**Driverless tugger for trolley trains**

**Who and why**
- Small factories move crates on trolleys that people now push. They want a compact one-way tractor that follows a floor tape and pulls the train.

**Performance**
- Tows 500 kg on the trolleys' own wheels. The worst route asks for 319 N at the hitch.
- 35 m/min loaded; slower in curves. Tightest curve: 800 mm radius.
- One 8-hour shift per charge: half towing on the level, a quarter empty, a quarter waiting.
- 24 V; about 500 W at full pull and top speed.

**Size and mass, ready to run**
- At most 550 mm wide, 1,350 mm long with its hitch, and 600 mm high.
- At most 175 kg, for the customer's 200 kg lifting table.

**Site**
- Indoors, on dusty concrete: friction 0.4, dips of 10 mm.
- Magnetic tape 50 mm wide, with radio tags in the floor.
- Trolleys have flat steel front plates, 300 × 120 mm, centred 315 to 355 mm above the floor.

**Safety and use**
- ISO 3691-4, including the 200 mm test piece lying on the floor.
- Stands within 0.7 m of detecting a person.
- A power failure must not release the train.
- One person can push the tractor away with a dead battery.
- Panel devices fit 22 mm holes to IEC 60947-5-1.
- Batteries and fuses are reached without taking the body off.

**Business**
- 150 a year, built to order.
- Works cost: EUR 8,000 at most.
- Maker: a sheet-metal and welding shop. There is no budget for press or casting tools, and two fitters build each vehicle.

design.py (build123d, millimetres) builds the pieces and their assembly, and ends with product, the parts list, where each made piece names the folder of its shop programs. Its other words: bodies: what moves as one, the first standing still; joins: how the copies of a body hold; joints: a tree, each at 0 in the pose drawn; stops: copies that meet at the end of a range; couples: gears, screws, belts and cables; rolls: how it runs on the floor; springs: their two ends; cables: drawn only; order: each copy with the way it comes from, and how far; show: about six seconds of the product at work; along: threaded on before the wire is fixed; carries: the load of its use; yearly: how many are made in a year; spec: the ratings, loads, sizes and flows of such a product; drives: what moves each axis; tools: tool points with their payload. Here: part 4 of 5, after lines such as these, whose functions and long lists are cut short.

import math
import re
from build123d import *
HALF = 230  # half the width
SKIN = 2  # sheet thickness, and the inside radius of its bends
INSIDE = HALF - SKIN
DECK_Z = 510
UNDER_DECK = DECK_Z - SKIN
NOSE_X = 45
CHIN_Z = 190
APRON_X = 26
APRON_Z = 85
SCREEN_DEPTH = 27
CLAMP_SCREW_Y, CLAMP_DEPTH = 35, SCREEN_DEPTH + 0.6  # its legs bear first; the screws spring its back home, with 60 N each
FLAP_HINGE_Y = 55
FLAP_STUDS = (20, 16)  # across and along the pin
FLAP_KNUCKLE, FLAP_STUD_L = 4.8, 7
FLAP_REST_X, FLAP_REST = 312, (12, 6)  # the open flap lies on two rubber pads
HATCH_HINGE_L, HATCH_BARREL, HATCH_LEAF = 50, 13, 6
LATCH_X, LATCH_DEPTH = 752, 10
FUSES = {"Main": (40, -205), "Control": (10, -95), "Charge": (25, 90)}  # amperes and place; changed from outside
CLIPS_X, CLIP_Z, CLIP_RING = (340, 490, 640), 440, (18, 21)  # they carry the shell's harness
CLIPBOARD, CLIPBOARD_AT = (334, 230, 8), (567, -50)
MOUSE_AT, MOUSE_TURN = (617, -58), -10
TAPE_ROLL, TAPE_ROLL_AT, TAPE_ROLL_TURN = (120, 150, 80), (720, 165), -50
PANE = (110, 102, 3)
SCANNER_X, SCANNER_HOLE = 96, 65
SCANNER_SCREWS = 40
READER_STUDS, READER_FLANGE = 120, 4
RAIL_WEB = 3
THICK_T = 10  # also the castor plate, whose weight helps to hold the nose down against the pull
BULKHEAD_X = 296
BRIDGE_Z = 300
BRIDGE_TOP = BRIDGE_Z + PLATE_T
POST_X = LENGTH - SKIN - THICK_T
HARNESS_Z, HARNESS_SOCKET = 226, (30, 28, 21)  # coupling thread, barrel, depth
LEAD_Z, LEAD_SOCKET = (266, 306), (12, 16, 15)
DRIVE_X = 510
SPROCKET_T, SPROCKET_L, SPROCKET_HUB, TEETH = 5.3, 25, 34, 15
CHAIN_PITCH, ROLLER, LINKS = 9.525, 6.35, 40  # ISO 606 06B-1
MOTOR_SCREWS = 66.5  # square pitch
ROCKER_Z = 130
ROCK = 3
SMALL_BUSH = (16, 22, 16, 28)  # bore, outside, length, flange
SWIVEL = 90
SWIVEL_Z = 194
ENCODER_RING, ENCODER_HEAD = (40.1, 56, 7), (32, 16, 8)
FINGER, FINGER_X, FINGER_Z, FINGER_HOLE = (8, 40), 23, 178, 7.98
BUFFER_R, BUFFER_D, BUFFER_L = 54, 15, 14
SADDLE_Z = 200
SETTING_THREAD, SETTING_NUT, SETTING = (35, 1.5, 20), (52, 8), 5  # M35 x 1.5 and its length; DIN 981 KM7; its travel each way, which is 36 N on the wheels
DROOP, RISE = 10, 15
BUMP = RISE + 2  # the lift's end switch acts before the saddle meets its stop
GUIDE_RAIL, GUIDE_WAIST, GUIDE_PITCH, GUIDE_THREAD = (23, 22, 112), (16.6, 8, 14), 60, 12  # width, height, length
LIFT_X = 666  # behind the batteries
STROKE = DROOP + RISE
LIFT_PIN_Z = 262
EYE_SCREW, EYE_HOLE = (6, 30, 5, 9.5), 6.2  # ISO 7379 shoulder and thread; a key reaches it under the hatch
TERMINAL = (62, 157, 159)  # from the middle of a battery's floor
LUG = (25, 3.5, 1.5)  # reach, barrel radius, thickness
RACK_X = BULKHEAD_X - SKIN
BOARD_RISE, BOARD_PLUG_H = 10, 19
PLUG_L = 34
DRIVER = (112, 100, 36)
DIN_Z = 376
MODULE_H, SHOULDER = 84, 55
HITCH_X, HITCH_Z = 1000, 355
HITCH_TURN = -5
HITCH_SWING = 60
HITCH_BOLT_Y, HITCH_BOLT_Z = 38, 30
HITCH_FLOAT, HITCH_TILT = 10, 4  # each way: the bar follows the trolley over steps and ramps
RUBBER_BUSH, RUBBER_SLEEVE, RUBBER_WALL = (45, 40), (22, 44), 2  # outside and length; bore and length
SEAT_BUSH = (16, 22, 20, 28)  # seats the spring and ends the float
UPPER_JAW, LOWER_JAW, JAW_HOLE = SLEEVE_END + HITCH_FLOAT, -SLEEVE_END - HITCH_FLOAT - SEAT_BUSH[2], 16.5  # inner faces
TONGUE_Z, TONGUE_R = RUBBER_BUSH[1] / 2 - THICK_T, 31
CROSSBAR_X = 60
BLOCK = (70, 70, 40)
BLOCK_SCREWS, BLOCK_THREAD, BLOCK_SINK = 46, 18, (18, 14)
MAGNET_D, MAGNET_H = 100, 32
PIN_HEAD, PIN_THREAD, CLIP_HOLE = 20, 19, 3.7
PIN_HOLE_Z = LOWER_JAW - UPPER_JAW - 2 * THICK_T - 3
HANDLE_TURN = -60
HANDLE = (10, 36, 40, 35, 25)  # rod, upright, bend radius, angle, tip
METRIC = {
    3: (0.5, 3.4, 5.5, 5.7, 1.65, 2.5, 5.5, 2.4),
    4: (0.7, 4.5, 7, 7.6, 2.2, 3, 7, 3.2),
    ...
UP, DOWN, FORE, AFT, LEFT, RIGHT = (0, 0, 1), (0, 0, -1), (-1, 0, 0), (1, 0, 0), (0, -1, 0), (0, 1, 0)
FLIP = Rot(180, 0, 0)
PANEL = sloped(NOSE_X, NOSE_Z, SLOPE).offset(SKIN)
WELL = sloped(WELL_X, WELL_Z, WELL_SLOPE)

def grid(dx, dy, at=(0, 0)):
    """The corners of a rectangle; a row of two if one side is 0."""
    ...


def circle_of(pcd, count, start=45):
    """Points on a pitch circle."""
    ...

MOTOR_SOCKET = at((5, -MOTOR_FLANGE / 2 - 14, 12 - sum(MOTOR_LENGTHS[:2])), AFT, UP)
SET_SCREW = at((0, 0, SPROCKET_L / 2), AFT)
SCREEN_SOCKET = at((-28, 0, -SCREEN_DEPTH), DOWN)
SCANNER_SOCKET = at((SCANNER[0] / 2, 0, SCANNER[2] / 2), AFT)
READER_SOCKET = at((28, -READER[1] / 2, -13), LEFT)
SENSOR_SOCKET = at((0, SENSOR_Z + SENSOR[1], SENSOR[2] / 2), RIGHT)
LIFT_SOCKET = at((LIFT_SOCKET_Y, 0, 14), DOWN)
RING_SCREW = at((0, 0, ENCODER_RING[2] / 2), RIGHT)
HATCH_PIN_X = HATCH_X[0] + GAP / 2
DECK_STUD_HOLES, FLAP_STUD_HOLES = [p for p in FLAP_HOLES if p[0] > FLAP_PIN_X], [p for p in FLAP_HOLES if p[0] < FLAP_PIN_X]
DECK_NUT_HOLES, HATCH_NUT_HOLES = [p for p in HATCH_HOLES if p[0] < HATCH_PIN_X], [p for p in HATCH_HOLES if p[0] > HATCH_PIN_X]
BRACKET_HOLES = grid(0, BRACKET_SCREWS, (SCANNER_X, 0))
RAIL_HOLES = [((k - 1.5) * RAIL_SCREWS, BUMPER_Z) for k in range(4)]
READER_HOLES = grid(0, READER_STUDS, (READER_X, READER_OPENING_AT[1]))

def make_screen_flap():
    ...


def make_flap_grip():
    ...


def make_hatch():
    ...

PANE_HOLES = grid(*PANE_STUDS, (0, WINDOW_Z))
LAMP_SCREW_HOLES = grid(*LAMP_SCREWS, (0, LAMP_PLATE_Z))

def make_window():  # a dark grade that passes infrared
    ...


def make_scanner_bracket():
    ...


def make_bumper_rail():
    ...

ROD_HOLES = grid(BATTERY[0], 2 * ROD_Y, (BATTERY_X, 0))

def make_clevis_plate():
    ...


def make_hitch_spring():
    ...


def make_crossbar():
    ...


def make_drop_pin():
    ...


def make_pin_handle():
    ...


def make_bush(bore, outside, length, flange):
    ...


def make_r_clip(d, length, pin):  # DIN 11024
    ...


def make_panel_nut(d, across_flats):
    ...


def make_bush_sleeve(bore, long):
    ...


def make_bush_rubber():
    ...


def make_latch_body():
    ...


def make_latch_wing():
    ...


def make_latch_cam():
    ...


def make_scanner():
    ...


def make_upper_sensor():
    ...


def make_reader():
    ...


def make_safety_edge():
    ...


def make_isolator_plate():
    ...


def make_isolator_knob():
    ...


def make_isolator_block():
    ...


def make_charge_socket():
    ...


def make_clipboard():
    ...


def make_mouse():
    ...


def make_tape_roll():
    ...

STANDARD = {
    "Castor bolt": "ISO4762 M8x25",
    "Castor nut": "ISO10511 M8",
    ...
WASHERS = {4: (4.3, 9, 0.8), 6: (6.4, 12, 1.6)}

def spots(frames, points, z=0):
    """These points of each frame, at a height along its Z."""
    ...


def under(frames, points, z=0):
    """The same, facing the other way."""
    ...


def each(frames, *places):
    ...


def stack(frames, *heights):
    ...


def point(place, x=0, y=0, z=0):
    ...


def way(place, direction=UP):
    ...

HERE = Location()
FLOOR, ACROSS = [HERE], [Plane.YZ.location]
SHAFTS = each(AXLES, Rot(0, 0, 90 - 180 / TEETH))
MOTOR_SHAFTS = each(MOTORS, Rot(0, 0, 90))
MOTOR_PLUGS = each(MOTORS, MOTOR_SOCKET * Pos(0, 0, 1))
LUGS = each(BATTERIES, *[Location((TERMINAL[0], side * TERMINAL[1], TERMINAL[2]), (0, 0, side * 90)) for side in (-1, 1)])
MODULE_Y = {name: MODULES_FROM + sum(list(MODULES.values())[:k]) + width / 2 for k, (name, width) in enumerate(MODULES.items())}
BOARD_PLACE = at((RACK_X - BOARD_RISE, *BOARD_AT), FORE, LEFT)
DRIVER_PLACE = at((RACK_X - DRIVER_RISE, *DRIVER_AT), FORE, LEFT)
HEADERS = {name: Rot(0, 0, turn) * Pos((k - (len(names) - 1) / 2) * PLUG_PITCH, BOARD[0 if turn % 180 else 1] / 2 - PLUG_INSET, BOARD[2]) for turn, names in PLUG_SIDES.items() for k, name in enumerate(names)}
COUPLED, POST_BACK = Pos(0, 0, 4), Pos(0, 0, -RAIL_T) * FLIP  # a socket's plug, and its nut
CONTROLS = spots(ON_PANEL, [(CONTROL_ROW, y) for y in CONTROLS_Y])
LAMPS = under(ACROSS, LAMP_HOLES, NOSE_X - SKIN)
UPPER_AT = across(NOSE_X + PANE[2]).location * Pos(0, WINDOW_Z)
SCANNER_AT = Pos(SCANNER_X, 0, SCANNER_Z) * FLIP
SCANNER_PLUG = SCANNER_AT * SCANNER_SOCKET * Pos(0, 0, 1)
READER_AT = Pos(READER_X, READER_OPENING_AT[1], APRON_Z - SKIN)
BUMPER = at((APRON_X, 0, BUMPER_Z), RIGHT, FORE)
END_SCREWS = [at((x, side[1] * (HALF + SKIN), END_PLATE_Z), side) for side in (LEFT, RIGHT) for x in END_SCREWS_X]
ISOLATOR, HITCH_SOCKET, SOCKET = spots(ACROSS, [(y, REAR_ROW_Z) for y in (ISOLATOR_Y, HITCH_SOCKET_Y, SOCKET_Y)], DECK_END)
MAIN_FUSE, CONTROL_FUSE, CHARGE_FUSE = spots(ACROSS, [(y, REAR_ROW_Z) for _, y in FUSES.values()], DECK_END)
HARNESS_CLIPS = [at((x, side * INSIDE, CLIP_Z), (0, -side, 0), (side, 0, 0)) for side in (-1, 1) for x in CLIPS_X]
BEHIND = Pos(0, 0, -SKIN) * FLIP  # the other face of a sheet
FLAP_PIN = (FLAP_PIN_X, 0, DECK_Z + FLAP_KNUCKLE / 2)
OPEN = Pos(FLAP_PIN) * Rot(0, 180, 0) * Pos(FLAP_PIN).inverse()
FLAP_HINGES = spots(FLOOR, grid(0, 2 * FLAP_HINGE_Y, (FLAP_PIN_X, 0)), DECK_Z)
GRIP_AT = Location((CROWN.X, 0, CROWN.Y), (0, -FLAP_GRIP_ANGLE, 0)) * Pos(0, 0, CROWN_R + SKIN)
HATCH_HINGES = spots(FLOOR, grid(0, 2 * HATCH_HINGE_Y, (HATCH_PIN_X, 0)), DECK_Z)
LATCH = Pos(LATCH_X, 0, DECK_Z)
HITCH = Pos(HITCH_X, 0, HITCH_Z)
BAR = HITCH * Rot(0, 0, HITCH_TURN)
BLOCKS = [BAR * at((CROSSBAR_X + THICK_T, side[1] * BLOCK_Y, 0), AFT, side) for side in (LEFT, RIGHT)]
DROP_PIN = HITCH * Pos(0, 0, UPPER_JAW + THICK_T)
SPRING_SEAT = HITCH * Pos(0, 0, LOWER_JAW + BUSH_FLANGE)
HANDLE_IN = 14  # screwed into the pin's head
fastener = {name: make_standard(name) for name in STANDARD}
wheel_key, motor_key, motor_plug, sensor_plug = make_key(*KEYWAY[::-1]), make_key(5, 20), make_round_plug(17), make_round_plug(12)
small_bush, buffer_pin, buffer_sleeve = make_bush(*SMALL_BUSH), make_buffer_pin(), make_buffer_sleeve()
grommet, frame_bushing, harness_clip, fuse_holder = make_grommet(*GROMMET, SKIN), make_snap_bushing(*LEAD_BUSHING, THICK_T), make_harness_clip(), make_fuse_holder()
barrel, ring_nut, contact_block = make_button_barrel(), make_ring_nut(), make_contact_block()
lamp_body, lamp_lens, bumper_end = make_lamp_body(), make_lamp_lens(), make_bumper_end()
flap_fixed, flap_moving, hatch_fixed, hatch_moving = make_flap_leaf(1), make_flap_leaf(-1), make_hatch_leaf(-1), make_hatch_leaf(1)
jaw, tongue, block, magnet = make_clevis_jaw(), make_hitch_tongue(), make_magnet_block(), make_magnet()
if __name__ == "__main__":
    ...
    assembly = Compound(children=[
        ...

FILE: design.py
        *[p * fastener["Lamp plate screw"] for p in under(ACROSS, LAMP_SCREW_HOLES, NOSE_X - SKIN)],  # Lamp plate screw
        *[p * lamp_body for p in LAMPS],  # Lamp body
        *[p * lamp_lens for p in LAMPS],  # Lamp lens
        *[p * ring_nut for p in each(LAMPS, BEHIND)],  # Lamp nut
        *[p * fastener["Window stud"] for p in spots(ACROSS, PANE_HOLES, NOSE_X - SKIN)],  # Window stud
        HERE * make_window(),  # Window-1

        UPPER_AT * make_upper_sensor(),  # Upper sensor-1
        *[p * fastener["Window nut"] for p in spots(ACROSS, PANE_HOLES, NOSE_X + PANE[2] + SKIN)],  # Window nut
        Pos(SCANNER_X, 0, 0) * make_scanner_bracket(),  # Scanner bracket-1
        *[p * fastener["Bracket nut"] for p in under(FLOOR, BRACKET_HOLES, CHIN_Z)],  # Bracket nut
        *[p * fastener["Bracket screw"] for p in spots(FLOOR, BRACKET_HOLES, CHIN_Z + 2 * SKIN)],  # Bracket screw
        SCANNER_AT * make_scanner(),  # Obstacle scanner-1
        SCANNER_PLUG * sensor_plug,  # Scanner plug-1
        *[p * fastener["Scanner washer"] for p in under([SCANNER_AT], grid(0, SCANNER_SCREWS), -SKIN)],  # Scanner washer
        *[p * fastener["Scanner screw"] for p in under([SCANNER_AT], grid(0, SCANNER_SCREWS), -SKIN - WASHERS[4][2])],  # Scanner screw
        *[p * fastener["Reader stud"] for p in under(FLOOR, READER_HOLES, APRON_Z)],  # Reader stud
        READER_AT * make_reader(),  # Tag reader-1
        *[p * fastener["Reader nut"] for p in under([READER_AT], grid(0, READER_STUDS), -READER_FLANGE)],  # Reader nut
        *[p * fastener["Bumper nut"] for p in spots(ACROSS, RAIL_HOLES, APRON_X + SKIN)],  # Bumper nut
        BUMPER * make_bumper_rail(),  # Bumper rail-1
        *[p * fastener["Bumper screw"] for p in under(ACROSS, RAIL_HOLES, APRON_X - RAIL_WEB)],  # Bumper screw
        BUMPER * make_safety_edge(),  # Safety edge-1
        *[Pos(0, y, 0) * bumper_end for y in (-HALF, HALF + SKIN)],  # Bumper end
        *[p * fastener["End plate nut"] for p in each(END_SCREWS, Pos(0, 0, -SKIN) * BEHIND)],  # End plate nut
        *[p * fastener["End plate screw"] for p in END_SCREWS],  # End plate screw
        ISOLATOR * make_isolator_plate(),  # Isolator plate-1
        ISOLATOR * make_isolator_knob(),  # Isolator knob-1
        ISOLATOR * BEHIND * ring_nut,  # Isolator nut-1
        ISOLATOR * make_isolator_block(),  # Isolator contacts-1
        SOCKET * make_charge_socket(),  # Charge socket-1
        SOCKET * BEHIND * ring_nut,  # Charge socket nut-1
        MAIN_FUSE * fuse_holder,  # Main fuse-1
        CONTROL_FUSE * fuse_holder,  # Control fuse-1
        CHARGE_FUSE * fuse_holder,  # Charge fuse-1
        *[p * ring_nut for p in each([MAIN_FUSE, CONTROL_FUSE, CHARGE_FUSE], BEHIND)],  # Fuse nut
        *[p * harness_clip for p in HARNESS_CLIPS],  # Harness clip

        OPEN * make_screen_flap(),  # Screen flap-1
        OPEN * GRIP_AT * make_flap_grip(),  # Flap grip-1
        *[p * flap_fixed for p in FLAP_HINGES],  # Flap hinge fixed leaf
        *[OPEN * p * flap_moving for p in FLAP_HINGES],  # Flap hinge moving leaf
        *[p * fastener["Flap hinge nut"] for p in under(FLOOR, DECK_STUD_HOLES, UNDER_DECK) + under([OPEN], FLAP_STUD_HOLES, UNDER_DECK)],  # Flap hinge nut
        *[p * fastener["Flap rest"] for p in under(FLOOR, grid(0, 2 * FLAP_HINGE_Y, (FLAP_REST_X, 0)), DECK_Z)],  # Flap rest
        HERE * make_hatch(),  # Hatch-1
        *[p * hatch_fixed for p in HATCH_HINGES],  # Hatch hinge fixed leaf
        *[p * hatch_moving for p in HATCH_HINGES],  # Hatch hinge moving leaf
        *[p * fastener["Deck nut"] for p in under(FLOOR, DECK_NUT_HOLES, UNDER_DECK)],  # Deck nut
        *[p * fastener["Hatch nut"] for p in under(FLOOR, HATCH_NUT_HOLES, UNDER_DECK)],  # Hatch nut
        *[p * fastener["Hinge screw"] for p in spots(FLOOR, DECK_NUT_HOLES + HATCH_NUT_HOLES, DECK_Z + HATCH_LEAF)],  # Hinge screw
        LATCH * make_latch_body(),  # Latch body-1
        LATCH * make_latch_wing(),  # Latch wing-1
        LATCH * BEHIND * make_panel_nut(19, 22),  # Latch nut-1
        LATCH * make_latch_cam(),  # Latch cam-1

        Pos(POST_X + THICK_T, 0, HITCH_Z) * make_clevis_plate(),  # Clevis plate-1
        *[p * jaw for p in stack([HITCH], UPPER_JAW, LOWER_JAW - THICK_T)],  # Clevis jaw
        *[p * fastener["Clevis bolt"] for p in under(ACROSS, grid(2 * HITCH_BOLT_Y, 2 * HITCH_BOLT_Z, (0, HITCH_Z)), POST_X)],  # Clevis bolt
        BAR * Pos(CROSSBAR_X, 0, 0) * make_crossbar(),  # Crossbar-1
        *[p * tongue for p in stack([BAR], TONGUE_Z, -TONGUE_Z - THICK_T)],  # Hitch tongue
        BAR * make_bush_sleeve(RUBBER_BUSH[0] - 2 * RUBBER_WALL, RUBBER_BUSH[1]),  # Rubber bush outer sleeve-1
        BAR * make_bush_rubber(),  # Rubber bush core-1
        BAR * make_bush_sleeve(*RUBBER_SLEEVE),  # Rubber bush inner sleeve-1
        *[p * small_bush for p in stack([BAR, BAR * FLIP], RUBBER_SLEEVE[1] / 2)],  # Hitch bush
        SPRING_SEAT * FLIP * make_bush(*SEAT_BUSH),  # Spring seat-1
        SPRING_SEAT * make_hitch_spring(),  # Hitch spring-1
        *[p * block for p in BLOCKS],  # Magnet block
        *[p * fastener["Block screw"] for p in under(BLOCKS, grid(BLOCK_SCREWS, BLOCK_SCREWS), -THICK_T)],  # Block screw
        *[p * magnet for p in stack(BLOCKS, BLOCK[2])],  # Holding magnet
        *[p * fastener["Magnet screw"] for p in under(BLOCKS, [(0, 0)], BLOCK_SINK[1])],  # Magnet screw
        DROP_PIN * make_drop_pin(),  # Drop pin-1
        DROP_PIN * Location((0, 0, PIN_HEAD - HANDLE_IN), (0, 0, HANDLE_TURN)) * make_pin_handle(),  # Pin handle-1
        DROP_PIN * Location((0, 0, PIN_HOLE_Z), (0, 0, 180)) * make_r_clip(3.2, 60, SMALL_BUSH[0]),  # Hitch R-clip-1

        Pos(*CLIPBOARD_AT, DECK_Z) * make_clipboard(),  # Clipboard-1
        Location((*MOUSE_AT, DECK_Z + CLIPBOARD[2]), (0, 0, MOUSE_TURN)) * make_mouse(),  # Mouse-1
        Location((*TAPE_ROLL_AT, DECK_Z), (0, 0, TAPE_ROLL_TURN)) * make_tape_roll(),  # Tape roll-1
    ])


# ======== Product


def named(*texts):
    """Copies' names: "Nut-1..4" stands for four, and a bare name for its first copy."""
    names = []
    for text in texts:
        name, first, last = re.fullmatch(r"(.+?)(?:-(\d+)(?:\.\.(\d+))?)?", text).groups()
        names += [f"{name}-{k}" for k in range(int(first or 1), int(last or first or 1) + 1)]
    return names


def made(material, finish, *names, **more):
    return {name: {"folder": name.lower().replace(" ", "_"), "material": material, "finish": finish, **more} for name in names}


def bought(name, material, finish, grams, *threads, **more):
    return {"bought": name, "material": material, "finish": finish, "grams": grams, **({"threads": list(threads)} if threads else {}), **more}


def thread(male, d, place, start, end, pitch=None):
    """A thread along the Z of a place."""
    return {"male": male, "d": d, "pitch": pitch or METRIC[d][0], "from": point(place, z=start), "to": point(place, z=end)}


def tapped(d, points, start, end):
    return [thread(False, d, Pos(p), start, end) for p in points]


def joined(how, first, *others):
    return [[*named(first), other, how] for other in named(*others)]


def paired(how, firsts, seconds):
    return [[a, b, how] for a, b in zip(named(firsts), named(seconds), strict=True)]


def put(direction, travel, *texts):
    return {"put": named(*texts) if texts[0][0] != "@" else list(texts), "from": direction, "travel": travel}


def thread_in(text, *moves):
    return {"put": named(text), "path": moves}


def start(*texts):
    return {"put": named(*texts)}


def group(name, *steps):
    return {"group": name, "steps": list(steps)}


def against(direction):
    return tuple(-v for v in direction)


def hinge(name, on, moves, place, axis, *limits, **more):
    return {"name": name, "type": "hinge", "on": on, "moves": moves, "at": place, "axis": axis, **({"range": limits} if limits else {}), **more}


def slide(name, on, moves, place, *limits, **more):
    return {"name": name, "type": "slide", "on": on, "moves": moves, "at": place, "axis": UP, "range": limits, **more}


def joint(kind, name, on, moves, place, limits, **more):
    return {"name": name, "type": kind, "on": on, "moves": moves, "at": place, "axis": UP, "range": limits, **more}


def cable(d, colour, *path):
    """A cable along straight runs, with bends of over three diameters; a word in the path names the body of the points after it."""
    body, stations = "chassis", []
    for item in path:
        if isinstance(item, str):
            body = item
        else:
            stations.append((body, Vector(item)))
    runs = [(b - a).normalized() for (_, a), (_, b) in zip(stations, stations[1:])]
    through = [(*stations[0], runs[0])]
    for (body, corner), before, after in zip(stations[1:], runs, runs[1:]):
        reach = 3.3 * d * math.tan(math.radians(before.get_angle(after)) / 2)
        through += [(body, corner - before * reach, before), (body, corner + after * reach, after)] if reach > 0.5 else [(body, corner, after)]
    through.append((*stations[-1], runs[-1]))
    return {"d": d, "finish": f"{colour} plastic", "through": [[body, [round(v, 2) for v in p], [round(v, 4) for v in heading]] for body, p, heading in through]}


def into(lane, terminal):
    """The last two points of a cable that reaches the electrical plate from the front."""
    return (lane, *terminal[1:]), terminal


def bridge(d, colour, first, lane, second):
    return cable(d, colour, *into(lane, first)[::-1], *into(lane, second))


def pole(module, row, across_it=0):
    """A terminal on the upper (1) or lower (-1) shoulder of a piece of switchgear."""
    return RACK_X - SHOULDER, MODULE_Y[module] + across_it, DIN_Z + row * (MODULE_H / 2 - 9)


def header(name, along_it=0):
    return point(BOARD_PLACE * HEADERS[name], along_it, 0, BOARD_PLUG_H)


def driver_pole(row, across_it):
    return point(DRIVER_PLACE, across_it, row * (DRIVER[1] / 2 - 12), DRIVER[2])


def tail(place, start, length=30):
    """The first two points of a cable that leaves along the Z of a place."""
    return point(place, z=start), point(place, z=start + length)


def from_lug(k, lane):
    x, y, z = point(LUGS[k], LUG[0], 0, LUG[1])
    return (x, y, z), (x, lane, z)


def to_grommet(y, z):
    """From the saddle in a slack bow past the guide, and forward through a grommet."""
    lane = y + math.copysign(28, y)
    return "chassis", (DRIVE_X - 50, lane, z - 8), (DRIVE_X - 145, lane, z - 8), (BULKHEAD_X + 34, y, z)


def through_pivot(x, y, low, high, grommet):
    """In between the horns, up the pivot's bore and over in a loop."""
    x += DRIVE_X
    return "yoke", (x, y, low), "saddle", (x, y, high), (x - 25, grommet[0], high), *to_grommet(*grommet)


def pins(socket, z, count):
    """Where the leads of a harness plug or socket end."""
    return [point(socket, x, y, z) for x, y in circle_of(14, count, 0)]


def along_shell(side, dy, dz, start, lane, end):
    """From the brow, forward through the clips on one side panel, and down to a harness plug."""
    y, z = side * (INSIDE - 1 - CLIP_RING[1] / 2) + dy, CLIP_Z + dz
    return *into(lane, start)[::-1], (lane, y, z), (220, y, z), (160, y, z - 110), *to_plug(end)


def to_plug(pin):
    return (PLUG_LANE, pin[1], pin[2] + 80), *into(PLUG_LANE, pin)


def from_bushing(socket):
    """From above a bushing of the frame, round to the plug on a post."""
    x, y, z = point(socket * COUPLED, z=PLUG_L)
    return (PLUG_LANE + 12, math.copysign(66, y), z), *into(PLUG_LANE + 12, (x, y, z))


def from_socket(d, pin, lane, terminal):
    """From the back of a harness socket, up to the switchgear."""
    x = pin[0] + 4 * d
    return pin, (x, *pin[1:]), (x, pin[1], 300), *into(lane, terminal)


def unit(x, y, z):
    return DRIVE_X + x, y, z


SIDES = ("left", "right")
OUTWARD = (LEFT, RIGHT)
PANEL_OUT, WELL_OUT, BAR_OUT = way(PANEL.location), way(WELL.location), way(BAR, AFT)

CASTOR = "swivel castor 75 x 25, polyurethane on nylon, plate 77 x 67, 75 kg"
GEARMOTOR = "brushless motor 24 V 200 W 3000 rpm with 30:1 gearhead, 80 mm flange, with Hall sensors and 2 N m spring brake, IP54"
ACTUATOR = f"electric linear actuator 24 V, 1500 N, 6 mm/s, stroke {STROKE}, self-locking, with end switches, end signal and hand crank"
GUIDE = f"profile rail and ball carriage 25, flanged, sealed, 26.5 kN, rail {GUIDE_RAIL[2]} long and tapped from below"
ENCODER = "absolute magnetic ring encoder, bore 40, with read head, 24 V 30 mA, RS485"
BONDED = "bonded rubber-metal bush {} x {} x {}, 50 Shore A".format(RUBBER_SLEEVE[0], *RUBBER_BUSH)
BUFFER = f"steel stop pin with polyurethane sleeve, {BUFFER_D} x {BUFFER_L}, stud M8 x 10"
BUTTON = "push button 22 mm, flush, 2 NO, with 24 V LED"
SELECTOR = "selector switch 22 mm, two maintained positions, 2 NO and 1 NC"
EMERGENCY = "emergency stop 22 mm, 40 mm mushroom, twist release, 2 NC"
LAMP = "LED ring lamp 70 mm, green, 24 V 1 W, M22 stem"
TOUCHSCREEN = "touchscreen 4.3 inch, 24 V 4 W, RS485"
MAIN_SWITCH = "battery isolator switch 24 V 63 A, 22 mm panel mount"
CHARGE = "charge socket 2-pole 24 V 25 A, touch-proof, with a pilot contact that the plug opens, M22"
FLAP_HINGE = "studded butt hinge 30 x 30, M3 studs"
HATCH_HINGE = "torque hinge 50 x 50, left, 2.5 N m, for M5"
QUARTER_TURN = "quarter-turn wing latch 19 mm, cranked cam 33"
BARREL_THREAD, RING_THREAD = thread(True, 22, HERE, -2, -14, 1.5), thread(False, 22, HERE, 0, 5, 1.5)
M12 = thread(False, 12, HERE, 0, 9, 1)
HARNESS_THREADS, LEAD_THREADS = ((thread(True, coupling, HERE, 3, 13, 1), thread(True, barrel, HERE, -2, -depth, 1.5)) for coupling, barrel, depth in (HARNESS_SOCKET, LEAD_SOCKET))
COUPLING = thread(False, HARNESS_SOCKET[0], HERE, 0, 9, 1)

PIECES = {
    **made("mild steel S235", "dark grey paint", "Bridge", threads=tapped(6, ROD_HOLES, BRIDGE_Z, BRIDGE_TOP)),
    **made("mild steel S235", "dark grey paint", "Side rail", "Front bulkhead", "Castor plate", "Nose plate", "Rear bulkhead", "Tail rail", "Tail deck", "Tow post", "Post gusset", "Socket post"),
    **made("mild steel S235", "dark grey paint", "Carrier cheek", "Rocker lug", "Carrier end", "Guard end"),
    **made("steel DC01", "white paint", "Top panel", "Side panel", "Front panel", "Chin panel", "Apron", "Back panel", "Left fender", "Right fender", "Hatch ledge", "Screen well", "Screen flap", "Flap grip", "Lamp plate"),
    **made("aluminium 5052-H32", "white paint", "Hatch"),
    **made("steel DC01", "black paint", "Scanner bracket", "Chain guard", "Sensor shield", "Battery tray"),
    **made("steel DC01", "dark grey paint", "Hub cap"),
    **made("galvanised steel DX51D", "zinc steel", "Electrical plate", "Screen clamp"),
    **made("mild steel S235", "zinc steel", "Rocker yoke", "Saddle", "Saddle upright", "Lift link", "Head plate", "Guide hanger", "Spring post", "Lift gantry", "Gantry rib", "Tapped rib", "Battery strap"),
    **made("mild steel S235", "zinc steel", "Clevis plate", "Clevis jaw", "Crossbar", "Hitch tongue"),
    **made("steel C45", "blackened steel", "Stub axle", "Drive shaft", "Swivel pivot", "Swivel housing", "Axle housing"),
    **made("steel C45", "steel", "Rocker pin"),
    **made("mild steel S235", "blackened steel", "Inner spacer", "Outer spacer", "Sprocket spacer", "Swivel inner spacer", "Swivel outer spacer"),
    **made("stainless steel 303", "stainless steel", "Drop pin", threads=[thread(False, HANDLE[0], HERE, PIN_HEAD, PIN_HEAD - HANDLE_IN - 2)]),
    **made("stainless steel 304", "stainless steel", "Pin handle", threads=[thread(True, HANDLE[0], HERE, 0, HANDLE_IN + 2)]),
    **made("aluminium 6061-T6", "aluminium", "Rear hub", "Drive hub", "Magnet block"),
    **made("aluminium 6063-T6", "aluminium", "Bumper rail"),
    **made("aluminium 5052-H32", "aluminium", "Sensor hanger"),
    **made("rubber", "#b4b6b2 rubber", "Rear tyre"),
    **made("rubber", "#c8502a rubber", "Drive tyre"),
    **made("rubber", "black rubber", "Battery mat"),
    **made("rubber EPDM", "#f2f2ee rubber", "Bumper end"),
    **made("spring steel", "blue paint", "Suspension spring"),
    **made("spring steel", "zinc steel", "Hitch spring"),
    **made("acrylic", "#3c4a48 plastic", "Window"),
    **made("FR4", "green", "Control board"),
    **{name: {"bought": size} for name, size in STANDARD.items()},
    "Castor top": bought(CASTOR, "zinc steel", "zinc steel", 153),
    "Castor fork": bought(CASTOR, "zinc steel", "zinc steel", 194),
    "Castor wheel": bought(CASTOR, "rubber", "grey", 87),
    "Wheel bearing inner ring": {"bought": "BEARING 6004"},
    "Wheel bearing outer ring": {"bought": "BEARING 6004"},
    "Swivel bearing inner ring": bought("ball bearing 6008-2RS, 40 x 68 x 15", "bearing steel 100Cr6", "steel", 70),
    "Swivel bearing outer ring": bought("ball bearing 6008-2RS, 40 x 68 x 15", "bearing steel 100Cr6", "steel", 120),
    "Bearing circlip": bought("bore circlip DIN 472 42 x 1.75, groove 44.5 x 1.85", "spring steel", "blackened spring steel", 5.4, flexible=True),
    "Swivel circlip": bought("bore circlip DIN 472 68 x 2.5, groove 71 x 2.65", "spring steel", "blackened spring steel", 16, flexible=True),
    "Shaft circlip": bought("shaft circlip DIN 471 20 x 1.2, groove 19 x 1.3", "spring steel", "blackened spring steel", 1.3, flexible=True),
    "Rocker circlip": bought("shaft circlip DIN 471 16 x 1, groove 15.2 x 1.1", "spring steel", "blackened spring steel", 0.8, flexible=True),
    "Pivot circlip": bought("shaft circlip DIN 471 40 x 1.75, groove 37.5 x 1.85", "spring steel", "blackened spring steel", 6, flexible=True),
    "Rocker bush": bought("flanged sintered bush 16 x 22 x 16, flange 28 x 3", "sintered bronze", "bronze", 24),
    "Hitch bush": bought("flanged sintered bush 16 x 22 x 16, flange 28 x 3", "sintered bronze", "bronze", 24),
    "Spring seat": bought("flanged sintered bush {} x {} x {}, flange {} x 3".format(*SEAT_BUSH), "sintered bronze", "bronze", 29),
    "Rubber bush outer sleeve": bought(BONDED, "steel", "zinc steel", 84),
    "Rubber bush core": bought(BONDED, "rubber", "black rubber", 32),
    "Rubber bush inner sleeve": bought(BONDED, "steel", "zinc steel", 52),
    "Guide rail": bought(GUIDE, "bearing steel", "ground steel", 370, *tapped(6, grid(0, GUIDE_PITCH), 0, GUIDE_THREAD)),
    "Guide carriage": bought(GUIDE, "bearing steel", "ground steel", 590),
    "Encoder ring": bought(ENCODER, "stainless steel", "stainless steel", 55, thread(False, 3, RING_SCREW, ENCODER_RING[1] / 2, ENCODER_RING[0] / 2)),
    "Encoder head": bought(ENCODER, "PA6", "black plastic", 10),
    "Droop washer": bought("large or penny washer ISO7093 M8, 24 x 2, zinc steel", "mild steel", "zinc steel", 6.2),
    "Axle nut": bought("flanged nylon-insert lock nut DIN 6926 M12", "steel", "zinc steel", 25, thread(False, 12, HERE, 0, 12.8)),
    "Setting nut": bought("slotted lock nut DIN 981 KM7, M35 x 1.5, self-locking by a nylon patch", "steel", "zinc steel", 70, thread(False, SETTING_THREAD[0], HERE, 0, SETTING_NUT[1], SETTING_THREAD[1])),
    "Shell washer": bought("heavy washer DIN 7349 M6, 17 x 3, zinc steel", "mild steel", "zinc steel", 4.6),
    "Stop finger": bought("hardened dowel pin {} m6 x {}, steel, ISO 8734".format(*FINGER), "bearing steel 100Cr6", "steel", 16),
    "Wheel key": bought("parallel key 6 x 6 x 20, DIN 6885 A", "steel C45", "bright steel", 5),
    "Motor key": bought("parallel key 5 x 5 x 20, DIN 6885 A", "steel C45", "bright steel", 4),
    "Wheel sprocket": bought("sprocket 06B-1, 15 teeth, bore 20, keyway 6", "steel C45", "steel", 141, thread(False, 6, SET_SCREW, SPROCKET_HUB / 2, 12.8)),
    "Motor sprocket": bought("sprocket 06B-1, 15 teeth, bore 15, keyway 5", "steel C45", "steel", 165, thread(False, 5, SET_SCREW, SPROCKET_HUB / 2, 9.8)),
    "Chain": bought(f"roller chain 06B-1, simplex, {LINKS} pitches", "steel", "steel", 156),
    "Gearmotor case": bought(GEARMOTOR, "aluminium", "black paint", 2700, *tapped(6, grid(MOTOR_SCREWS, MOTOR_SCREWS), 0, -15), thread(True, 17, MOTOR_SOCKET, 0, 10, 1)),
    "Gearmotor brake": bought(GEARMOTOR, "steel", "zinc steel", 600),
    "Gearmotor shaft": bought(GEARMOTOR, "steel C45", "steel", 100),
    "Motor plug": bought("M17 hybrid plug, 3 power and 5 signal poles, keyed", "brass", "nickel", 45, thread(False, 17, HERE, 0, 9, 1)),
    "M12 plug": bought("M12 plug, 4 poles, A-coded", "PA6", "black plastic", 15, M12),
    "Scanner plug": bought("M12 plug, 12 poles, A-coded", "PA6", "black plastic", 15, M12),
    "M12 socket": bought("M12 panel socket, 4 poles, A-coded, 4 A", "brass", "nickel", 20, *LEAD_THREADS),
    "M12 socket nut": bought("panel nut M16 x 1.5", "brass", "nickel", 3, thread(False, LEAD_SOCKET[1], HERE, 0, 3, 1.5)),
    "Power socket": bought("round panel socket M28, 3 poles, 50 A, keyed", "PA6", "black plastic", 45, *HARNESS_THREADS),
    "Power plug": bought("round cable plug M28, 3 poles, 50 A, keyed, touch-proof", "PA6", "black plastic", 55, COUPLING),
    "Signal socket": bought("round panel socket M28, 35 poles, 5 A, keyed", "PA6", "grey plastic", 35, *HARNESS_THREADS),
    "Signal plug": bought("round cable plug M28, 35 poles, 5 A, keyed", "PA6", "grey plastic", 45, COUPLING),
    "Harness socket nut": bought("panel nut M28 x 1.5", "brass", "nickel", 9, thread(False, HARNESS_SOCKET[1], HERE, 0, 3, 1.5)),
    "Tape sensor": bought("magnetic guide sensor, 16 points, 24 V 50 mA, RS485", "aluminium", "black paint", 180, thread(True, 12, SENSOR_SOCKET, 0, 10, 1)),
    "Buffer pin": bought(BUFFER, "steel C45", "zinc steel", 13, thread(True, 8, HERE, 0, -10)),
    "Buffer sleeve": bought(BUFFER, "rubber", "black rubber", 1.4),
    "Lift actuator case": bought(ACTUATOR, "aluminium", "aluminium", 650, thread(True, 12, LIFT_SOCKET, 0, 10, 1)),
    "Lift actuator rod": bought(ACTUATOR, "stainless steel", "chrome", 170),
    "Clevis pin": bought("clevis pin 6 x 38, grooved for a DIN 6799 clip, zinc-plated", "free-cutting steel", "zinc steel", 10),
    "Lift eye screw": bought("shoulder screw {} x {}, M{}, ISO 7379, 12.9".format(*EYE_SCREW), "steel", "blackened steel", 10.5, thread(True, EYE_SCREW[2], HERE, 0, -EYE_SCREW[3])),
    "Hitch R-clip": bought("R-clip 3.2 mm, for 12 to 16 mm pin, DIN11024, zinc-plated", "spring steel", "zinc steel", 9, flexible=True),
    "Battery": bought("sealed lead battery 12 V 65 Ah, M6 terminals, with two handles", "ABS", "black plastic", 20500, *tapped(6, grid(0, 2 * TERMINAL[1], (TERMINAL[0], 0)), TERMINAL[2], TERMINAL[2] - 14)),
    "Battery lug": bought("crimp ring terminal for 6 mm2, M6 eye", "copper", "tin", 4),
    "Grommet": bought("rubber grommet for a 25 mm hole, 25 x 19, 2 mm panel", "rubber", "black rubber", 3),
    "Frame bushing": bought("nylon snap-in cable bushing, hole 25.4, bore 20.6, for 10 mm plate", "PA6", "black plastic", 2.8),
    "Harness clip": bought(f"self-adhesive cable clip for a bundle of {CLIP_RING[0]} mm", "PA6", "white plastic", 3),
    "Board connector": bought("pluggable terminal block 3.81 mm, 4 poles, 8 A, header and keyed plug", "PA6", "green plastic", 4),
    "Motor driver": bought("two-channel brushless motor driver 24 V, 2 x 12 A, 25 A peak, RS485", "aluminium", "black paint", 520),
    "DIN rail": bought("DIN rail EN 60715 35 x 7.5", "zinc steel", "zinc steel", 120),
    "Rail end clamp": bought("DIN rail end clamp", "PA6", "grey plastic", 15),
    **{f"{name} fuse": bought(f"fuse {amperes} A 32 V 10 x 38 in a panel holder with screw cap, M22", "PA6", "black plastic", 40, BARREL_THREAD) for name, (amperes, _) in FUSES.items()},
    "Fuse nut": bought("ring nut M22 x 1.5", "PA6", "grey plastic", 3, RING_THREAD),
    "Contactor": bought("DC contactor 40 A, coil 24 V 4 W, DIN rail clip-on", "PA6", "dark grey plastic", 330),
    "Minus terminal block": bought("distribution terminal block 80 A, DIN rail clip-on", "PA6", "blue plastic", 70),
    "DC converter": bought("potted DC/DC converter 18-36 V to 24 V 10 A, DIN rail clip-on", "aluminium", "aluminium", 520),
    "Safety relay": bought(
        "programmable safety relay, PL d, 24 V 4 W, 16 inputs, four separately timed 6 A contacts, six signal outputs, plug-in terminals, DIN rail clip-on", "PA6", "yellow plastic", 280
    ),
    "Speed monitor": bought("safe speed and direction module for the safety relay, two axes, 24 V 2 W, plug-in terminals, DIN rail clip-on", "PA6", "yellow plastic", 130),
    "Button barrel": bought(BUTTON, "PA6", "chrome", 12, BARREL_THREAD),
    "White button cap": bought(BUTTON, "PC", "white plastic", 2.5),
    "Green button cap": bought(BUTTON, "PC", "#20e0a0 plastic", 2.5),
    "Yellow button cap": bought(BUTTON, "PC", "yellow plastic", 2.5),
    "Button nut": bought(BUTTON, "PA6", "grey plastic", 3, RING_THREAD),
    "Button contacts": bought(BUTTON, "PA6", "grey plastic", 28),
    "Selector barrel": bought(SELECTOR, "PA6", "black plastic", 12, BARREL_THREAD),
    "Selector handle": bought(SELECTOR, "PA6", "black plastic", 7),
    "Selector nut": bought(SELECTOR, "PA6", "grey plastic", 3, RING_THREAD),
    "Selector contacts": bought(SELECTOR, "PA6", "grey plastic", 20),
    "Stop disc": bought("yellow legend disc 60 mm for a 22 mm stop", "PVC", "#f5a01e plastic", 3),
    "Emergency stop body": bought(EMERGENCY, "PA6", "black plastic", 14, BARREL_THREAD),
    "Emergency stop head": bought(EMERGENCY, "PA6", "red plastic", 14),
    "Emergency stop nut": bought(EMERGENCY, "PA6", "grey plastic", 3, RING_THREAD),
    "Emergency stop contacts": bought(EMERGENCY, "PA6", "grey plastic", 28),
    "Speaker": bought("loudspeaker 40 x 40, plastic frame, 50 ohm, 1 W", "ABS", "black plastic", 30),
    "Touchscreen case": bought(TOUCHSCREEN, "ABS", "#a8a8a8 plastic", 230, *tapped(4, grid(0, 2 * CLAMP_SCREW_Y), -SCREEN_DEPTH, 10 - SCREEN_DEPTH), thread(True, 12, SCREEN_SOCKET, 0, 10, 1)),
    "Touchscreen glass": bought(TOUCHSCREEN, "glass", "#d8dade plastic", 20),
    "Lamp body": bought(LAMP, "PC", "#e0fff0 plastic", 35, BARREL_THREAD),
    "Lamp lens": bought(LAMP, "PC", "#10e890 plastic", 15),
    "Lamp nut": bought(LAMP, "PA6", "grey plastic", 3, RING_THREAD),
    "Obstacle scanner": bought("safety laser scanner, IEC 61496 type 3, 275 degrees, two safe outputs, four field sets switched by two input pairs, two warning outputs, 60 ms, 24 V 0.25 A", "PC", "black plastic", 500, *tapped(4, grid(0, SCANNER_SCREWS), 0, 10), thread(True, 12, SCANNER_SOCKET, 0, 10, 1)),
    "Upper sensor": bought("infrared time-of-flight obstacle sensor, 3 m, flanged, with lead, 24 V 60 mA, RS485", "ABS", "black plastic", 130),
    "Tag reader": bought("RFID floor tag reader 125 kHz, 24 V 80 mA, RS485", "ABS", "#28382f plastic", 220, thread(True, 12, READER_SOCKET, 0, 10, 1)),
    "Safety edge": bought(f"safety edge switch, EPDM profile, {2 * HALF} long, 8.2 kohm, 24 V", "rubber EPDM", "black rubber", 310),
    "Isolator plate": bought(MAIN_SWITCH, "PA6", "yellow plastic", 25, BARREL_THREAD),
    "Isolator knob": bought(MAIN_SWITCH, "PA6", "red plastic", 15),
    "Isolator nut": bought(MAIN_SWITCH, "PA6", "grey plastic", 3, RING_THREAD),
    "Isolator contacts": bought(MAIN_SWITCH, "PA6", "grey plastic", 130),
    "Charge socket": bought(CHARGE, "PA6", "black plastic", 35, BARREL_THREAD),
    "Charge socket nut": bought(CHARGE, "PA6", "grey plastic", 3, RING_THREAD),
    "Flap hinge fixed leaf": bought(FLAP_HINGE, "stainless steel 304", "stainless steel", 7, *[thread(True, 3, Pos(p), 0, -FLAP_STUD_L) for p in grid(0, FLAP_STUDS[1], (FLAP_STUDS[0] / 2, 0))]),
    "Flap hinge moving leaf": bought(FLAP_HINGE, "stainless steel 304", "stainless steel", 6, *[thread(True, 3, Pos(p), 0, -FLAP_STUD_L) for p in grid(0, FLAP_STUDS[1], (-FLAP_STUDS[0] / 2, 0))]),
    "Hatch hinge fixed leaf": bought(HATCH_HINGE, "zinc die-cast", "white paint", 66),
    "Hatch hinge moving leaf": bought(HATCH_HINGE, "zinc die-cast", "white paint", 50),
    "Latch body": bought(QUARTER_TURN, "zinc die-cast", "chrome", 18, thread(True, 19, HERE, 0, -LATCH_DEPTH, 1)),
    "Latch wing": bought(QUARTER_TURN, "zinc die-cast", "black paint", 30),
    "Latch nut": bought(QUARTER_TURN, "zinc steel", "zinc steel", 3, thread(False, 19, HERE, 0, 3, 1)),
    "Latch cam": bought(QUARTER_TURN, "zinc steel", "zinc steel", 13),
    "Holding magnet": bought(f"permanent holding magnet {MAGNET_D} x {MAGNET_H}, 1200 N without current, released by its 24 V 15 W coil, with hold sensor", "steel", "nickel", 1600, thread(False, 10, HERE, 0, 18)),
    "Clipboard": bought("writing board", "MDF", "#ecdcc4 paint", 440, prop=True),
    "Mouse": bought("corded mouse", "ABS", "#3a3038 plastic", 90, prop=True),
    "Tape roll": bought("roll of floor marking tape", "PVC", "#b4b4c8 plastic", 600, prop=True, inside="#dca040 paint"),
}


def bearing_pack(k, direction):
    """Two 6004 bearings with their spacers and circlip, into the k-th hub or housing."""
    return [
        put(direction, 60, f"Wheel bearing inner ring-{2 * k}", f"Wheel bearing outer ring-{2 * k}"),
        put(direction, 50, f"Outer spacer-{k}"),
        put(direction, 50, f"Inner spacer-{k}"),
        put(direction, 30, f"Wheel bearing inner ring-{2 * k - 1}", f"Wheel bearing outer ring-{2 * k - 1}"),
        put(direction, 15, f"Bearing circlip-{k}"),
    ]


def nth(name, k, count):
    """The k-th set of so many copies."""
    return f"{name}-{count * (k - 1) + 1}..{count * k}"


def rear_wheel_steps(k, out):
    return [
        put(out, 20, f"Stub axle-{k}"),
        put(out, 30, nth("Stub axle screw", k, 4)),
        group(f"rear wheel {k}", start(f"Rear hub-{k}"), put(out, 60, f"Rear tyre-{k}"), *bearing_pack(k, against(out))),
        put(out, 90, f"@rear wheel {k}"),
        put(out, 40, f"Axle nut-{k}"),
        put(out, 20, f"Hub cap-{k}"),
        put(out, 25, nth("Hub cap screw", k, 8)),
    ]


def axle_steps(k, out):
    shaft = group(
        f"shaft {k}",
        start(f"Drive shaft-{k}"),
        put(way(SHAFTS[k - 1], AFT), 10, f"Wheel key-{k}"),
        put(against(out), 95, f"Wheel sprocket-{k}"),
        put(way(SHAFTS[k - 1], AFT), 15, f"Wheel sprocket screw-{k}"),
        put(against(out), 70, f"Sprocket spacer-{k}"),
    )
    return [
        group(f"axle {k}", start(f"Axle housing-{k}"), *bearing_pack(k + 2, against(out)), shaft, put(out, 60, f"@shaft {k}"), put(against(out), 15, f"Shaft circlip-{k}")),
        put(out, 55, f"@axle {k}"),
        put(out, 25, nth("Housing screw", k, 4)),
        group(f"gearmotor {k}", start(f"Gearmotor case-{k}", f"Gearmotor brake-{k}", f"Gearmotor shaft-{k}"), put(way(MOTOR_SHAFTS[k - 1], AFT), 10, f"Motor key-{k}")),
        put(against(out), 140, f"@gearmotor {k}"),
        put(out, 10, nth("Motor washer", k, 4)),
        put(out, 30, nth("Motor screw", k, 4)),
        put(out, 40, f"Motor sprocket-{k}"),
        put(way(MOTOR_SHAFTS[k - 1], AFT), 15, f"Motor sprocket screw-{k}"),
        {"put": [f"Chain-{k}"], "in_place": "opened"},
        put(out, 70, f"Chain guard-{k}"),
        put(out, 15, nth("Guard screw", k, 2)),
        put(way(MOTOR_PLUGS[k - 1]), 12, f"Motor plug-{k}"),
    ]


def drive_wheel_steps(k, out):
    return [
        group(f"drive wheel {k}", start(f"Drive hub-{k}"), put(out, 60, f"Drive tyre-{k}")),
        put(out, 30, f"@drive wheel {k}"),
        put(out, 50, nth("Wheel screw", k, 4)),
    ]


def magnet_steps(k):
    return [
        group(f"magnet {k}", start(f"Holding magnet-{k}"), put(against(BAR_OUT), 10, f"Magnet block-{k}"), put(against(BAR_OUT), 60, f"Magnet screw-{k}")),
        put(BAR_OUT, 10, f"@magnet {k}"),
        put(against(BAR_OUT), 30, nth("Block screw", k, 4)),
    ]


FRAME_STEPS = [
    start("Bridge"),
    put(DOWN, 20, "Side rail-1..2"),
    put(FORE, 170, "Front bulkhead"),
    put(DOWN, 20, "Castor plate"),
    put(FORE, 20, "Nose plate"),
    put(AFT, 20, "Rear bulkhead"),
    put(AFT, 20, "Tail rail-1..2"),
    put(UP, 20, "Tail deck"),
    put(AFT, 20, "Tow post"),
    put(UP, 180, "Post gusset-1..2"),
    put(UP, 20, "Socket post-1..2"),
    put(UP, 20, "Frame bushing-1..2"),
    put(FORE, 25, "Power socket", "Signal socket", "M12 socket-1..4"),
    put(AFT, 25, "Harness socket nut-1..2", "M12 socket nut-1..4"),
    *[put(DOWN, 20, f"Castor top-{k}", f"Castor fork-{k}", f"Castor wheel-{k}") for k in (1, 2)],
    put(UP, 30, "Castor bolt-1..8"),
    put(DOWN, 14, "Castor nut-1..8"),
]
CARRIER_STEPS = [
    start("Carrier cheek"),
    put(RIGHT, 20, "Rocker lug-1..2", "Carrier end-1..2"),
    put(RIGHT, 20, "Carrier cheek-2"),
    *[put(out, 10, f"Guard end-{k}") for k, out in enumerate(OUTWARD, 1)],
    put(AFT, 20, "Rocker bush-1"),
    put(FORE, 20, "Rocker bush-2"),
    *axle_steps(1, LEFT),
    *axle_steps(2, RIGHT),
    *drive_wheel_steps(1, LEFT),
    *drive_wheel_steps(2, RIGHT),
    group("tape sensor", start("Sensor hanger"), put(AFT, 5, "Sensor nut-1..2"), put(FORE, 10, "Tape sensor"), put(FORE, 30, "Sensor screw-1..2"), put(UP, 12, "M12 plug-1")),
    put(FORE, 10, "Sensor shield"),
    put(FORE, 20, "@tape sensor"),
    put(FORE, 10, "Hanger washer-1..2"),
    put(FORE, 15, "Hanger screw-1..2"),
]

SWIVEL_STEPS = [
    start("Swivel housing"),
    put(DOWN, 75, "Swivel bearing inner ring-2", "Swivel bearing outer ring-2"),
    put(DOWN, 60, "Swivel outer spacer"),
    put(DOWN, 60, "Swivel inner spacer"),
    put(DOWN, 30, "Swivel bearing inner ring", "Swivel bearing outer ring"),
    put(DOWN, 15, "Swivel circlip"),
    group("pivot", start("Swivel pivot"), put(AFT, 30, "Stop finger")),
    put(DOWN, 80, "@pivot"),
    put(UP, 15, "Pivot circlip"),
    *[put(DOWN, 30, f"Buffer pin-{k}", f"Buffer sleeve-{k}") for k in (1, 2)],
    put(DOWN, 20, "Rocker yoke"),
    put(DOWN, 25, "Yoke screw-1..4"),
    group("saddle", start("Saddle"), put(UP, 10, "Lift link-1..2"), put(FORE, 10, "Saddle upright")),
    put(UP, 75, "@saddle"),
    put(UP, 30, "Saddle screw-1..4"),
    put(UP, 15, "Encoder ring", "Encoder head"),
    put(UP, 20, "Encoder screw-1..2"),
    put(RIGHT, 12, "Encoder ring screw"),
    put(FORE, 20, "Guide rail", "Guide carriage"),
    put(FORE, 30, "Carriage screw-1..4"),
    put(UP, 20, "Suspension spring-1..2"),
    group("head", start("Head plate"), put(DOWN, 10, "Guide hanger"), put(DOWN, 10, "Spring post-1..2"), put(UP, 30, "Post screw-1..2"), put(DOWN, 100, "Setting nut-1..2")),
    put(UP, 120, "@head"),
    put(DOWN, 5, "Droop washer-1..2"),
    put(DOWN, 20, "Droop screw-1..2"),
    put(FORE, 30, "Guide screw-1..2"),
    put(UP, 45, "Lift actuator case", "Lift actuator rod"),
    put(FORE, 50, "Clevis pin"),
    put(AFT, 10, "Lift washer"),
    put(LEFT, 30, "Lift E-clip"),
]
ELECTRICAL_STEPS = [
    start("Electrical plate"),
    put(AFT, 15, "Board standoff-1..5", "Driver standoff-1..4", "Rail nut-1..3"),
    put(FORE, 10, "Grommet-1..2"),
    group("board", start("Control board"), put(FORE, 10, f"Board connector-1..{len(HEADERS)}")),
    put(FORE, 15, "@board"),
    put(FORE, 30, "Board screw-1..5"),
    put(FORE, 15, "Motor driver"),
    put(FORE, 45, "Driver screw-1..4"),
    put(FORE, 20, "DIN rail"),
    put(FORE, 20, "Rail screw-1..3"),
    put(FORE, 20, "Rail end clamp-1..2", "Contactor-1..2", "Minus terminal block", "DC converter", "Safety relay", "Speed monitor"),
]
LAMP_STEPS = [
    start("Lamp plate"),
    put(FORE, 20, "Window stud-1..4"),
    *[put(FORE, 30, f"Lamp body-{k}", f"Lamp lens-{k}") for k in (1, 2)],
    put(AFT, 25, "Lamp nut-1..2"),
    put(AFT, 20, "Window"),
    put(AFT, 20, "Upper sensor"),
    put(AFT, 15, "Window nut-1..4"),
]
SHELL_STEPS = [  # nuts and studs are clinched into each panel while a press can still reach them
    start("Top panel"),
    put(DOWN, 20, "Deck nut-1..4"),
    put(PANEL_OUT, 15, "Speaker stud-1..4"),
    put(DOWN, 60, "Screen well"),
    put(DOWN, 100, "Hatch ledge"),
    put(DOWN, 20, "Back panel"),
    group("front", start("Front panel"), put(AFT, 10, "Lamp plate nut-1..4")),
    put(DOWN, 40, "@front"),
    group("chin", start("Chin panel"), put(DOWN, 10, "Bracket nut-1..2")),
    put(DOWN, 20, "@chin"),
    *[step for k, out in enumerate(OUTWARD, 1) for step in (group(f"side {k}", start(f"Side panel-{k}"), put(against(out), 10, nth("End plate nut", k, 2))), put(out, 20, f"@side {k}"))],
    group("apron", start("Apron"), put(UP, 20, "Reader stud-1..2"), put(AFT, 10, "Bumper nut-1..4")),
    put(FORE, 120, "@apron"),
    put(DOWN, 230, "Left fender", "Right fender"),
    group("scanner", start("Obstacle scanner"), put(UP, 50, "Scanner bracket"), put(UP, 5, "Scanner washer-1..2"), put(UP, 15, "Scanner screw-1..2")),
    {"put": ["@scanner"], "path": [(0, 0, 70), (-120, 0, 0)]},  # through the lamp opening
    put(UP, 15, "Bracket screw-1..2"),
    put(PANEL_OUT, 25, "Button barrel-1..3", "White button cap", "Green button cap", "Yellow button cap"),
    put(PANEL_OUT, 25, "Selector barrel", "Selector handle"),
    put(PANEL_OUT, 5, "Stop disc"),
    put(PANEL_OUT, 25, "Emergency stop body", "Emergency stop head"),
    put(against(PANEL_OUT), 25, "Button nut-1..3", "Selector nut", "Emergency stop nut"),
    put(against(PANEL_OUT), 15, "Button contacts-1..3", "Selector contacts", "Emergency stop contacts", "Speaker"),
    put(against(PANEL_OUT), 20, "Speaker nut-1..4"),
    put(WELL_OUT, 75, "Touchscreen case", "Touchscreen glass"),
    put(against(WELL_OUT), 40, "Screen clamp"),
    put(against(WELL_OUT), 15, "Screen screw-1..2", "M12 plug-4"),
    put(DOWN, 60, "Tag reader"),
    put(DOWN, 20, "Reader nut-1..2"),
    put(LEFT, 12, "M12 plug-3"),
    put(FORE, 10, "Bumper rail"),
    put(FORE, 20, "Bumper screw-1..4"),
    put(RIGHT, 2 * HALF + 10, "Safety edge"),
    *[step for k, out in enumerate(OUTWARD, 1) for step in (put(out, 10, f"Bumper end-{k}"), put(out, 15, nth("End plate screw", k, 2)))],
    put(AFT, 35, "Isolator plate", "Isolator knob", "Charge socket", "M12 socket-5"),
    put(FORE, 30, "Isolator nut", "Charge socket nut", "M12 socket nut-5"),
    put(FORE, 120, "Isolator contacts"),
    put(AFT, 55, "Main fuse", "Control fuse", "Charge fuse"),
    put(FORE, 120, "Fuse nut-1..3"),
    *[put(against(out), 10, nth("Harness clip", k, len(CLIPS_X))) for k, out in enumerate(OUTWARD, 1)],
    group("hatch", start("Hatch"), put(DOWN, 5, "Hatch nut-1..4"), put(UP, 15, "Latch body", "Latch wing"), put(DOWN, 15, "Latch nut")),
    put(UP, 20, "@hatch"),
    thread_in("Latch cam", (0, 0, -20), (-120, 0, 0)),
    *[put(UP, 10, f"Hatch hinge fixed leaf-{k}", f"Hatch hinge moving leaf-{k}", f"Flap hinge fixed leaf-{k}", f"Flap hinge moving leaf-{k}") for k in (1, 2)],
    put(UP, 15, "Hinge screw-1..8"),
    put(DOWN, 10, "Flap hinge nut-1..4"),
    put(UP, 10, "Flap rest-1..2"),
    group("flap", start("Screen flap"), put(way(OPEN * GRIP_AT), 10, "Flap grip")),
    put(UP, 15, "@flap"),
    put(UP, 10, "Flap hinge nut-5..8"),
]
RUBBER_PARTS = ("Rubber bush outer sleeve", "Rubber bush core", "Rubber bush inner sleeve")
BAR_STEPS = [
    start("Crossbar"),
    put(against(BAR_OUT), 10, "Hitch tongue-1..2"),
    put(UP, 45, *RUBBER_PARTS),
    put(UP, 20, "Hitch bush-1"),
    put(DOWN, 20, "Hitch bush-2"),
    *magnet_steps(1),
    *magnet_steps(2),
]
ORDER = [
    *FRAME_STEPS,
    *rear_wheel_steps(1, LEFT),
    *rear_wheel_steps(2, RIGHT),
    group(
        "drive unit",
        *CARRIER_STEPS,
        group("swivel", *SWIVEL_STEPS),
        put(UP, 60, "@swivel"),
        put(FORE, 245, "Rocker pin"),
        put(FORE, 10, "Rocker circlip-1"),
        put(AFT, 10, "Rocker circlip-2"),
    ),
    put(DOWN, 440, "@drive unit"),
    put(UP, 25, "Head plate screw-1..4"),
    group("gantry", start("Lift gantry"), put(DOWN, 130, "Gantry rib", "Tapped rib")),
    put(UP, 130, "@gantry"),
    put(UP, 5, "Gantry washer-1..2"),
    put(UP, 15, "Gantry screw-1..2"),
    put(FORE, 50, "Lift eye screw"),
    put(UP, 35, "M12 plug-2"),
    group("electrics", *ELECTRICAL_STEPS),
    put(FORE, 20, "@electrics"),
    put(FORE, 25, "Electrical plate screw-1..4"),
    put(UP, 20, "Battery tray"),
    put(UP, 50, "Tray screw-1..4"),
    put(UP, 45, "Battery mat"),
    put(UP, 140, "Battery-1"),
    put(UP, 180, "Battery-2"),
    put(UP, 45, "Battery rod-1..4"),
    put(UP, 20, "Battery strap-1..2"),
    put(UP, 25, "Strap nut-1..4", "Battery lug-1..4"),
    put(UP, 35, "Terminal screw-1..4"),
    group("shell", *SHELL_STEPS),
    put(UP, 480, "@shell"),
    *[step for k, out in enumerate((FORE, UP), 1) for step in (put(out, 5, nth("Shell washer", k, 4)), put(out, 15, nth("Shell screw", k, 4)))],
    thread_in("Scanner plug", (12, 0, 0), (0, 0, 60), (-160, 0, 0)),
    *[thread_in(name, (-25, 0, 0), (0, 0, 20), (-130, 0, 0)) for name in ("Power plug", "Signal plug")],
    put(FORE, 12, "M12 plug-5..8"),
    group("lamp plate", *LAMP_STEPS),
    put(FORE, 130, "@lamp plate"),
    put(FORE, 15, "Lamp plate screw-1..4"),
    group("clevis", start("Clevis plate"), put(AFT, 10, "Clevis jaw-1..2")),
    put(AFT, 10, "@clevis"),
    put(FORE, 25, "Clevis bolt-1..4"),
    group("spring seat", start("Spring seat"), put(UP, 20, "Hitch spring")),
    put(AFT, 45, "@spring seat"),
    group("hitch bar", *BAR_STEPS),
    put(AFT, 70, "@hitch bar"),
    group("drop pin", start("Drop pin"), put(UP, 20, "Pin handle")),
    put(UP, 130, "@drop pin"),
    put(AFT, 40, "Hitch R-clip"),
    put(AFT, 12, "M12 plug-9"),
    put(UP, 10, "Clipboard", "Tape roll"),
    put(UP, 10, "Mouse"),
]

BODIES = {
    "chassis": named("Bridge"),
    "lift rod": named("Lift actuator rod", "Clevis pin", "Lift washer", "Lift E-clip"),
    "saddle": named(
        "Saddle", "Saddle upright", "Lift link-1..2", "Saddle screw-1..4", "Guide carriage", "Carriage screw-1..4", "Encoder head", "Encoder screw-1..2",
        "Swivel housing", "Swivel bearing outer ring-1..2", "Swivel outer spacer", "Swivel circlip", "Buffer pin-1..2", "Buffer sleeve-1..2",
    ),
    "yoke": named("Rocker yoke", "Rocker pin", "Rocker circlip-1..2", "Swivel pivot", "Yoke screw-1..4", "Stop finger", "Swivel bearing inner ring-1..2", "Swivel inner spacer", "Pivot circlip", "Encoder ring", "Encoder ring screw"),
    "carrier": named(
        "Carrier cheek-1..2", "Rocker lug-1..2", "Carrier end-1..2", "Guard end-1..2", "Rocker bush-1..2", "Axle housing-1..2", "Housing screw-1..8", "Wheel bearing outer ring-5..8", "Outer spacer-3..4", "Bearing circlip-3..4",
        "Gearmotor case-1..2", "Gearmotor brake-1..2", "Motor plug-1..2", "Motor washer-1..8", "Motor screw-1..8", "Chain-1..2", "Chain guard-1..2", "Guard screw-1..4",
        "Sensor shield", "Sensor hanger", "Sensor nut-1..2", "Hanger washer-1..2", "Hanger screw-1..2", "Tape sensor", "Sensor screw-1..2", "M12 plug-1",
    ),
    "hitch sleeve": named("Rubber bush inner sleeve", "Hitch bush-1..2"),
    "hitch bar": named("Crossbar", "Hitch tongue-1..2", "Rubber bush outer sleeve", "Rubber bush core", "Magnet block-1..2", "Block screw-1..8", "Holding magnet-1..2", "Magnet screw-1..2"),
    "flap": named("Screen flap", "Flap grip", "Flap hinge moving leaf-1..2", "Flap hinge nut-5..8"),
    "hatch": named("Hatch", "Hatch hinge moving leaf-1..2", "Hatch nut-1..4", "Hinge screw-5..8", "Latch body", "Latch nut"),
    "latch": named("Latch wing", "Latch cam"),
    "drop pin": named("Drop pin", "Pin handle", "Hitch R-clip"),
    "selector": named("Selector handle"),
    "isolator": named("Isolator knob"),
    "clipboard": named("Clipboard"),
    "mouse": named("Mouse"),
    "tape roll": named("Tape roll"),
}
JOINTS = [
    slide("lift", "chassis", "lift rod", (LIFT_X, 0, LIFT_PIN_Z), 0, STROKE, after={"suspension": RISE}),
    slide("suspension", "chassis", "saddle", (DRIVE_X, 0, SADDLE_Z), -DROOP, BUMP, holds_by="load"),
    hinge("swivel", "saddle", "yoke", (DRIVE_X, 0, SWIVEL_Z), UP, -SWIVEL, SWIVEL),
    hinge("rocker", "yoke", "carrier", (DRIVE_X, 0, ROCKER_Z), AFT, -ROCK, ROCK, holds_by="load", after={"suspension": RISE}),
    joint("turn-slide", "hitch", "chassis", "hitch sleeve", point(HITCH), {"slide": [-HITCH_FLOAT, HITCH_FLOAT], "turn": [-HITCH_SWING - HITCH_TURN, HITCH_SWING - HITCH_TURN]}),
    joint("ball", "hitch rubber", "hitch sleeve", "hitch bar", point(HITCH), {"tilt": [-HITCH_TILT, HITCH_TILT], "lean": [-HITCH_TILT, HITCH_TILT], "turn": [-HITCH_TILT, HITCH_TILT]}, flexes="Rubber bush core-1"),
    hinge("flap", "chassis", "flap", FLAP_PIN, LEFT, 0, 180, holds_by="hand"),
    hinge("hatch", "chassis", "hatch", (HATCH_PIN_X, 0, DECK_Z + HATCH_BARREL / 2), LEFT, 0, 180, after={"flap": 180, "latch": 90}, holds_by=named("Hatch hinge fixed leaf", "Hatch hinge moving leaf")),
    hinge("latch", "hatch", "latch", point(LATCH), UP, 0, 90, holds_by=named("Latch body", "Latch wing")),
    hinge("drop pin", "chassis", "drop pin", point(DROP_PIN), UP),  # it also lifts out, once its R-clip is pulled
    hinge("selector", "chassis", "selector", point(CONTROLS[0]), PANEL_OUT, -90, 0, holds_by=named("Selector barrel", "Selector handle")),
    hinge("isolator", "chassis", "isolator", point(ISOLATOR), AFT, 0, 90, holds_by=named("Isolator plate", "Isolator knob")),
    slide("mouse", "clipboard", "mouse", (*MOUSE_AT, DECK_Z + CLIPBOARD[2]), 0, 50, loose=True),
    slide("clipboard", "chassis", "clipboard", (*CLIPBOARD_AT, DECK_Z), 0, 500, loose=True),
    slide("tape roll", "chassis", "tape roll", (*TAPE_ROLL_AT, DECK_Z), 0, 500, loose=True),
]
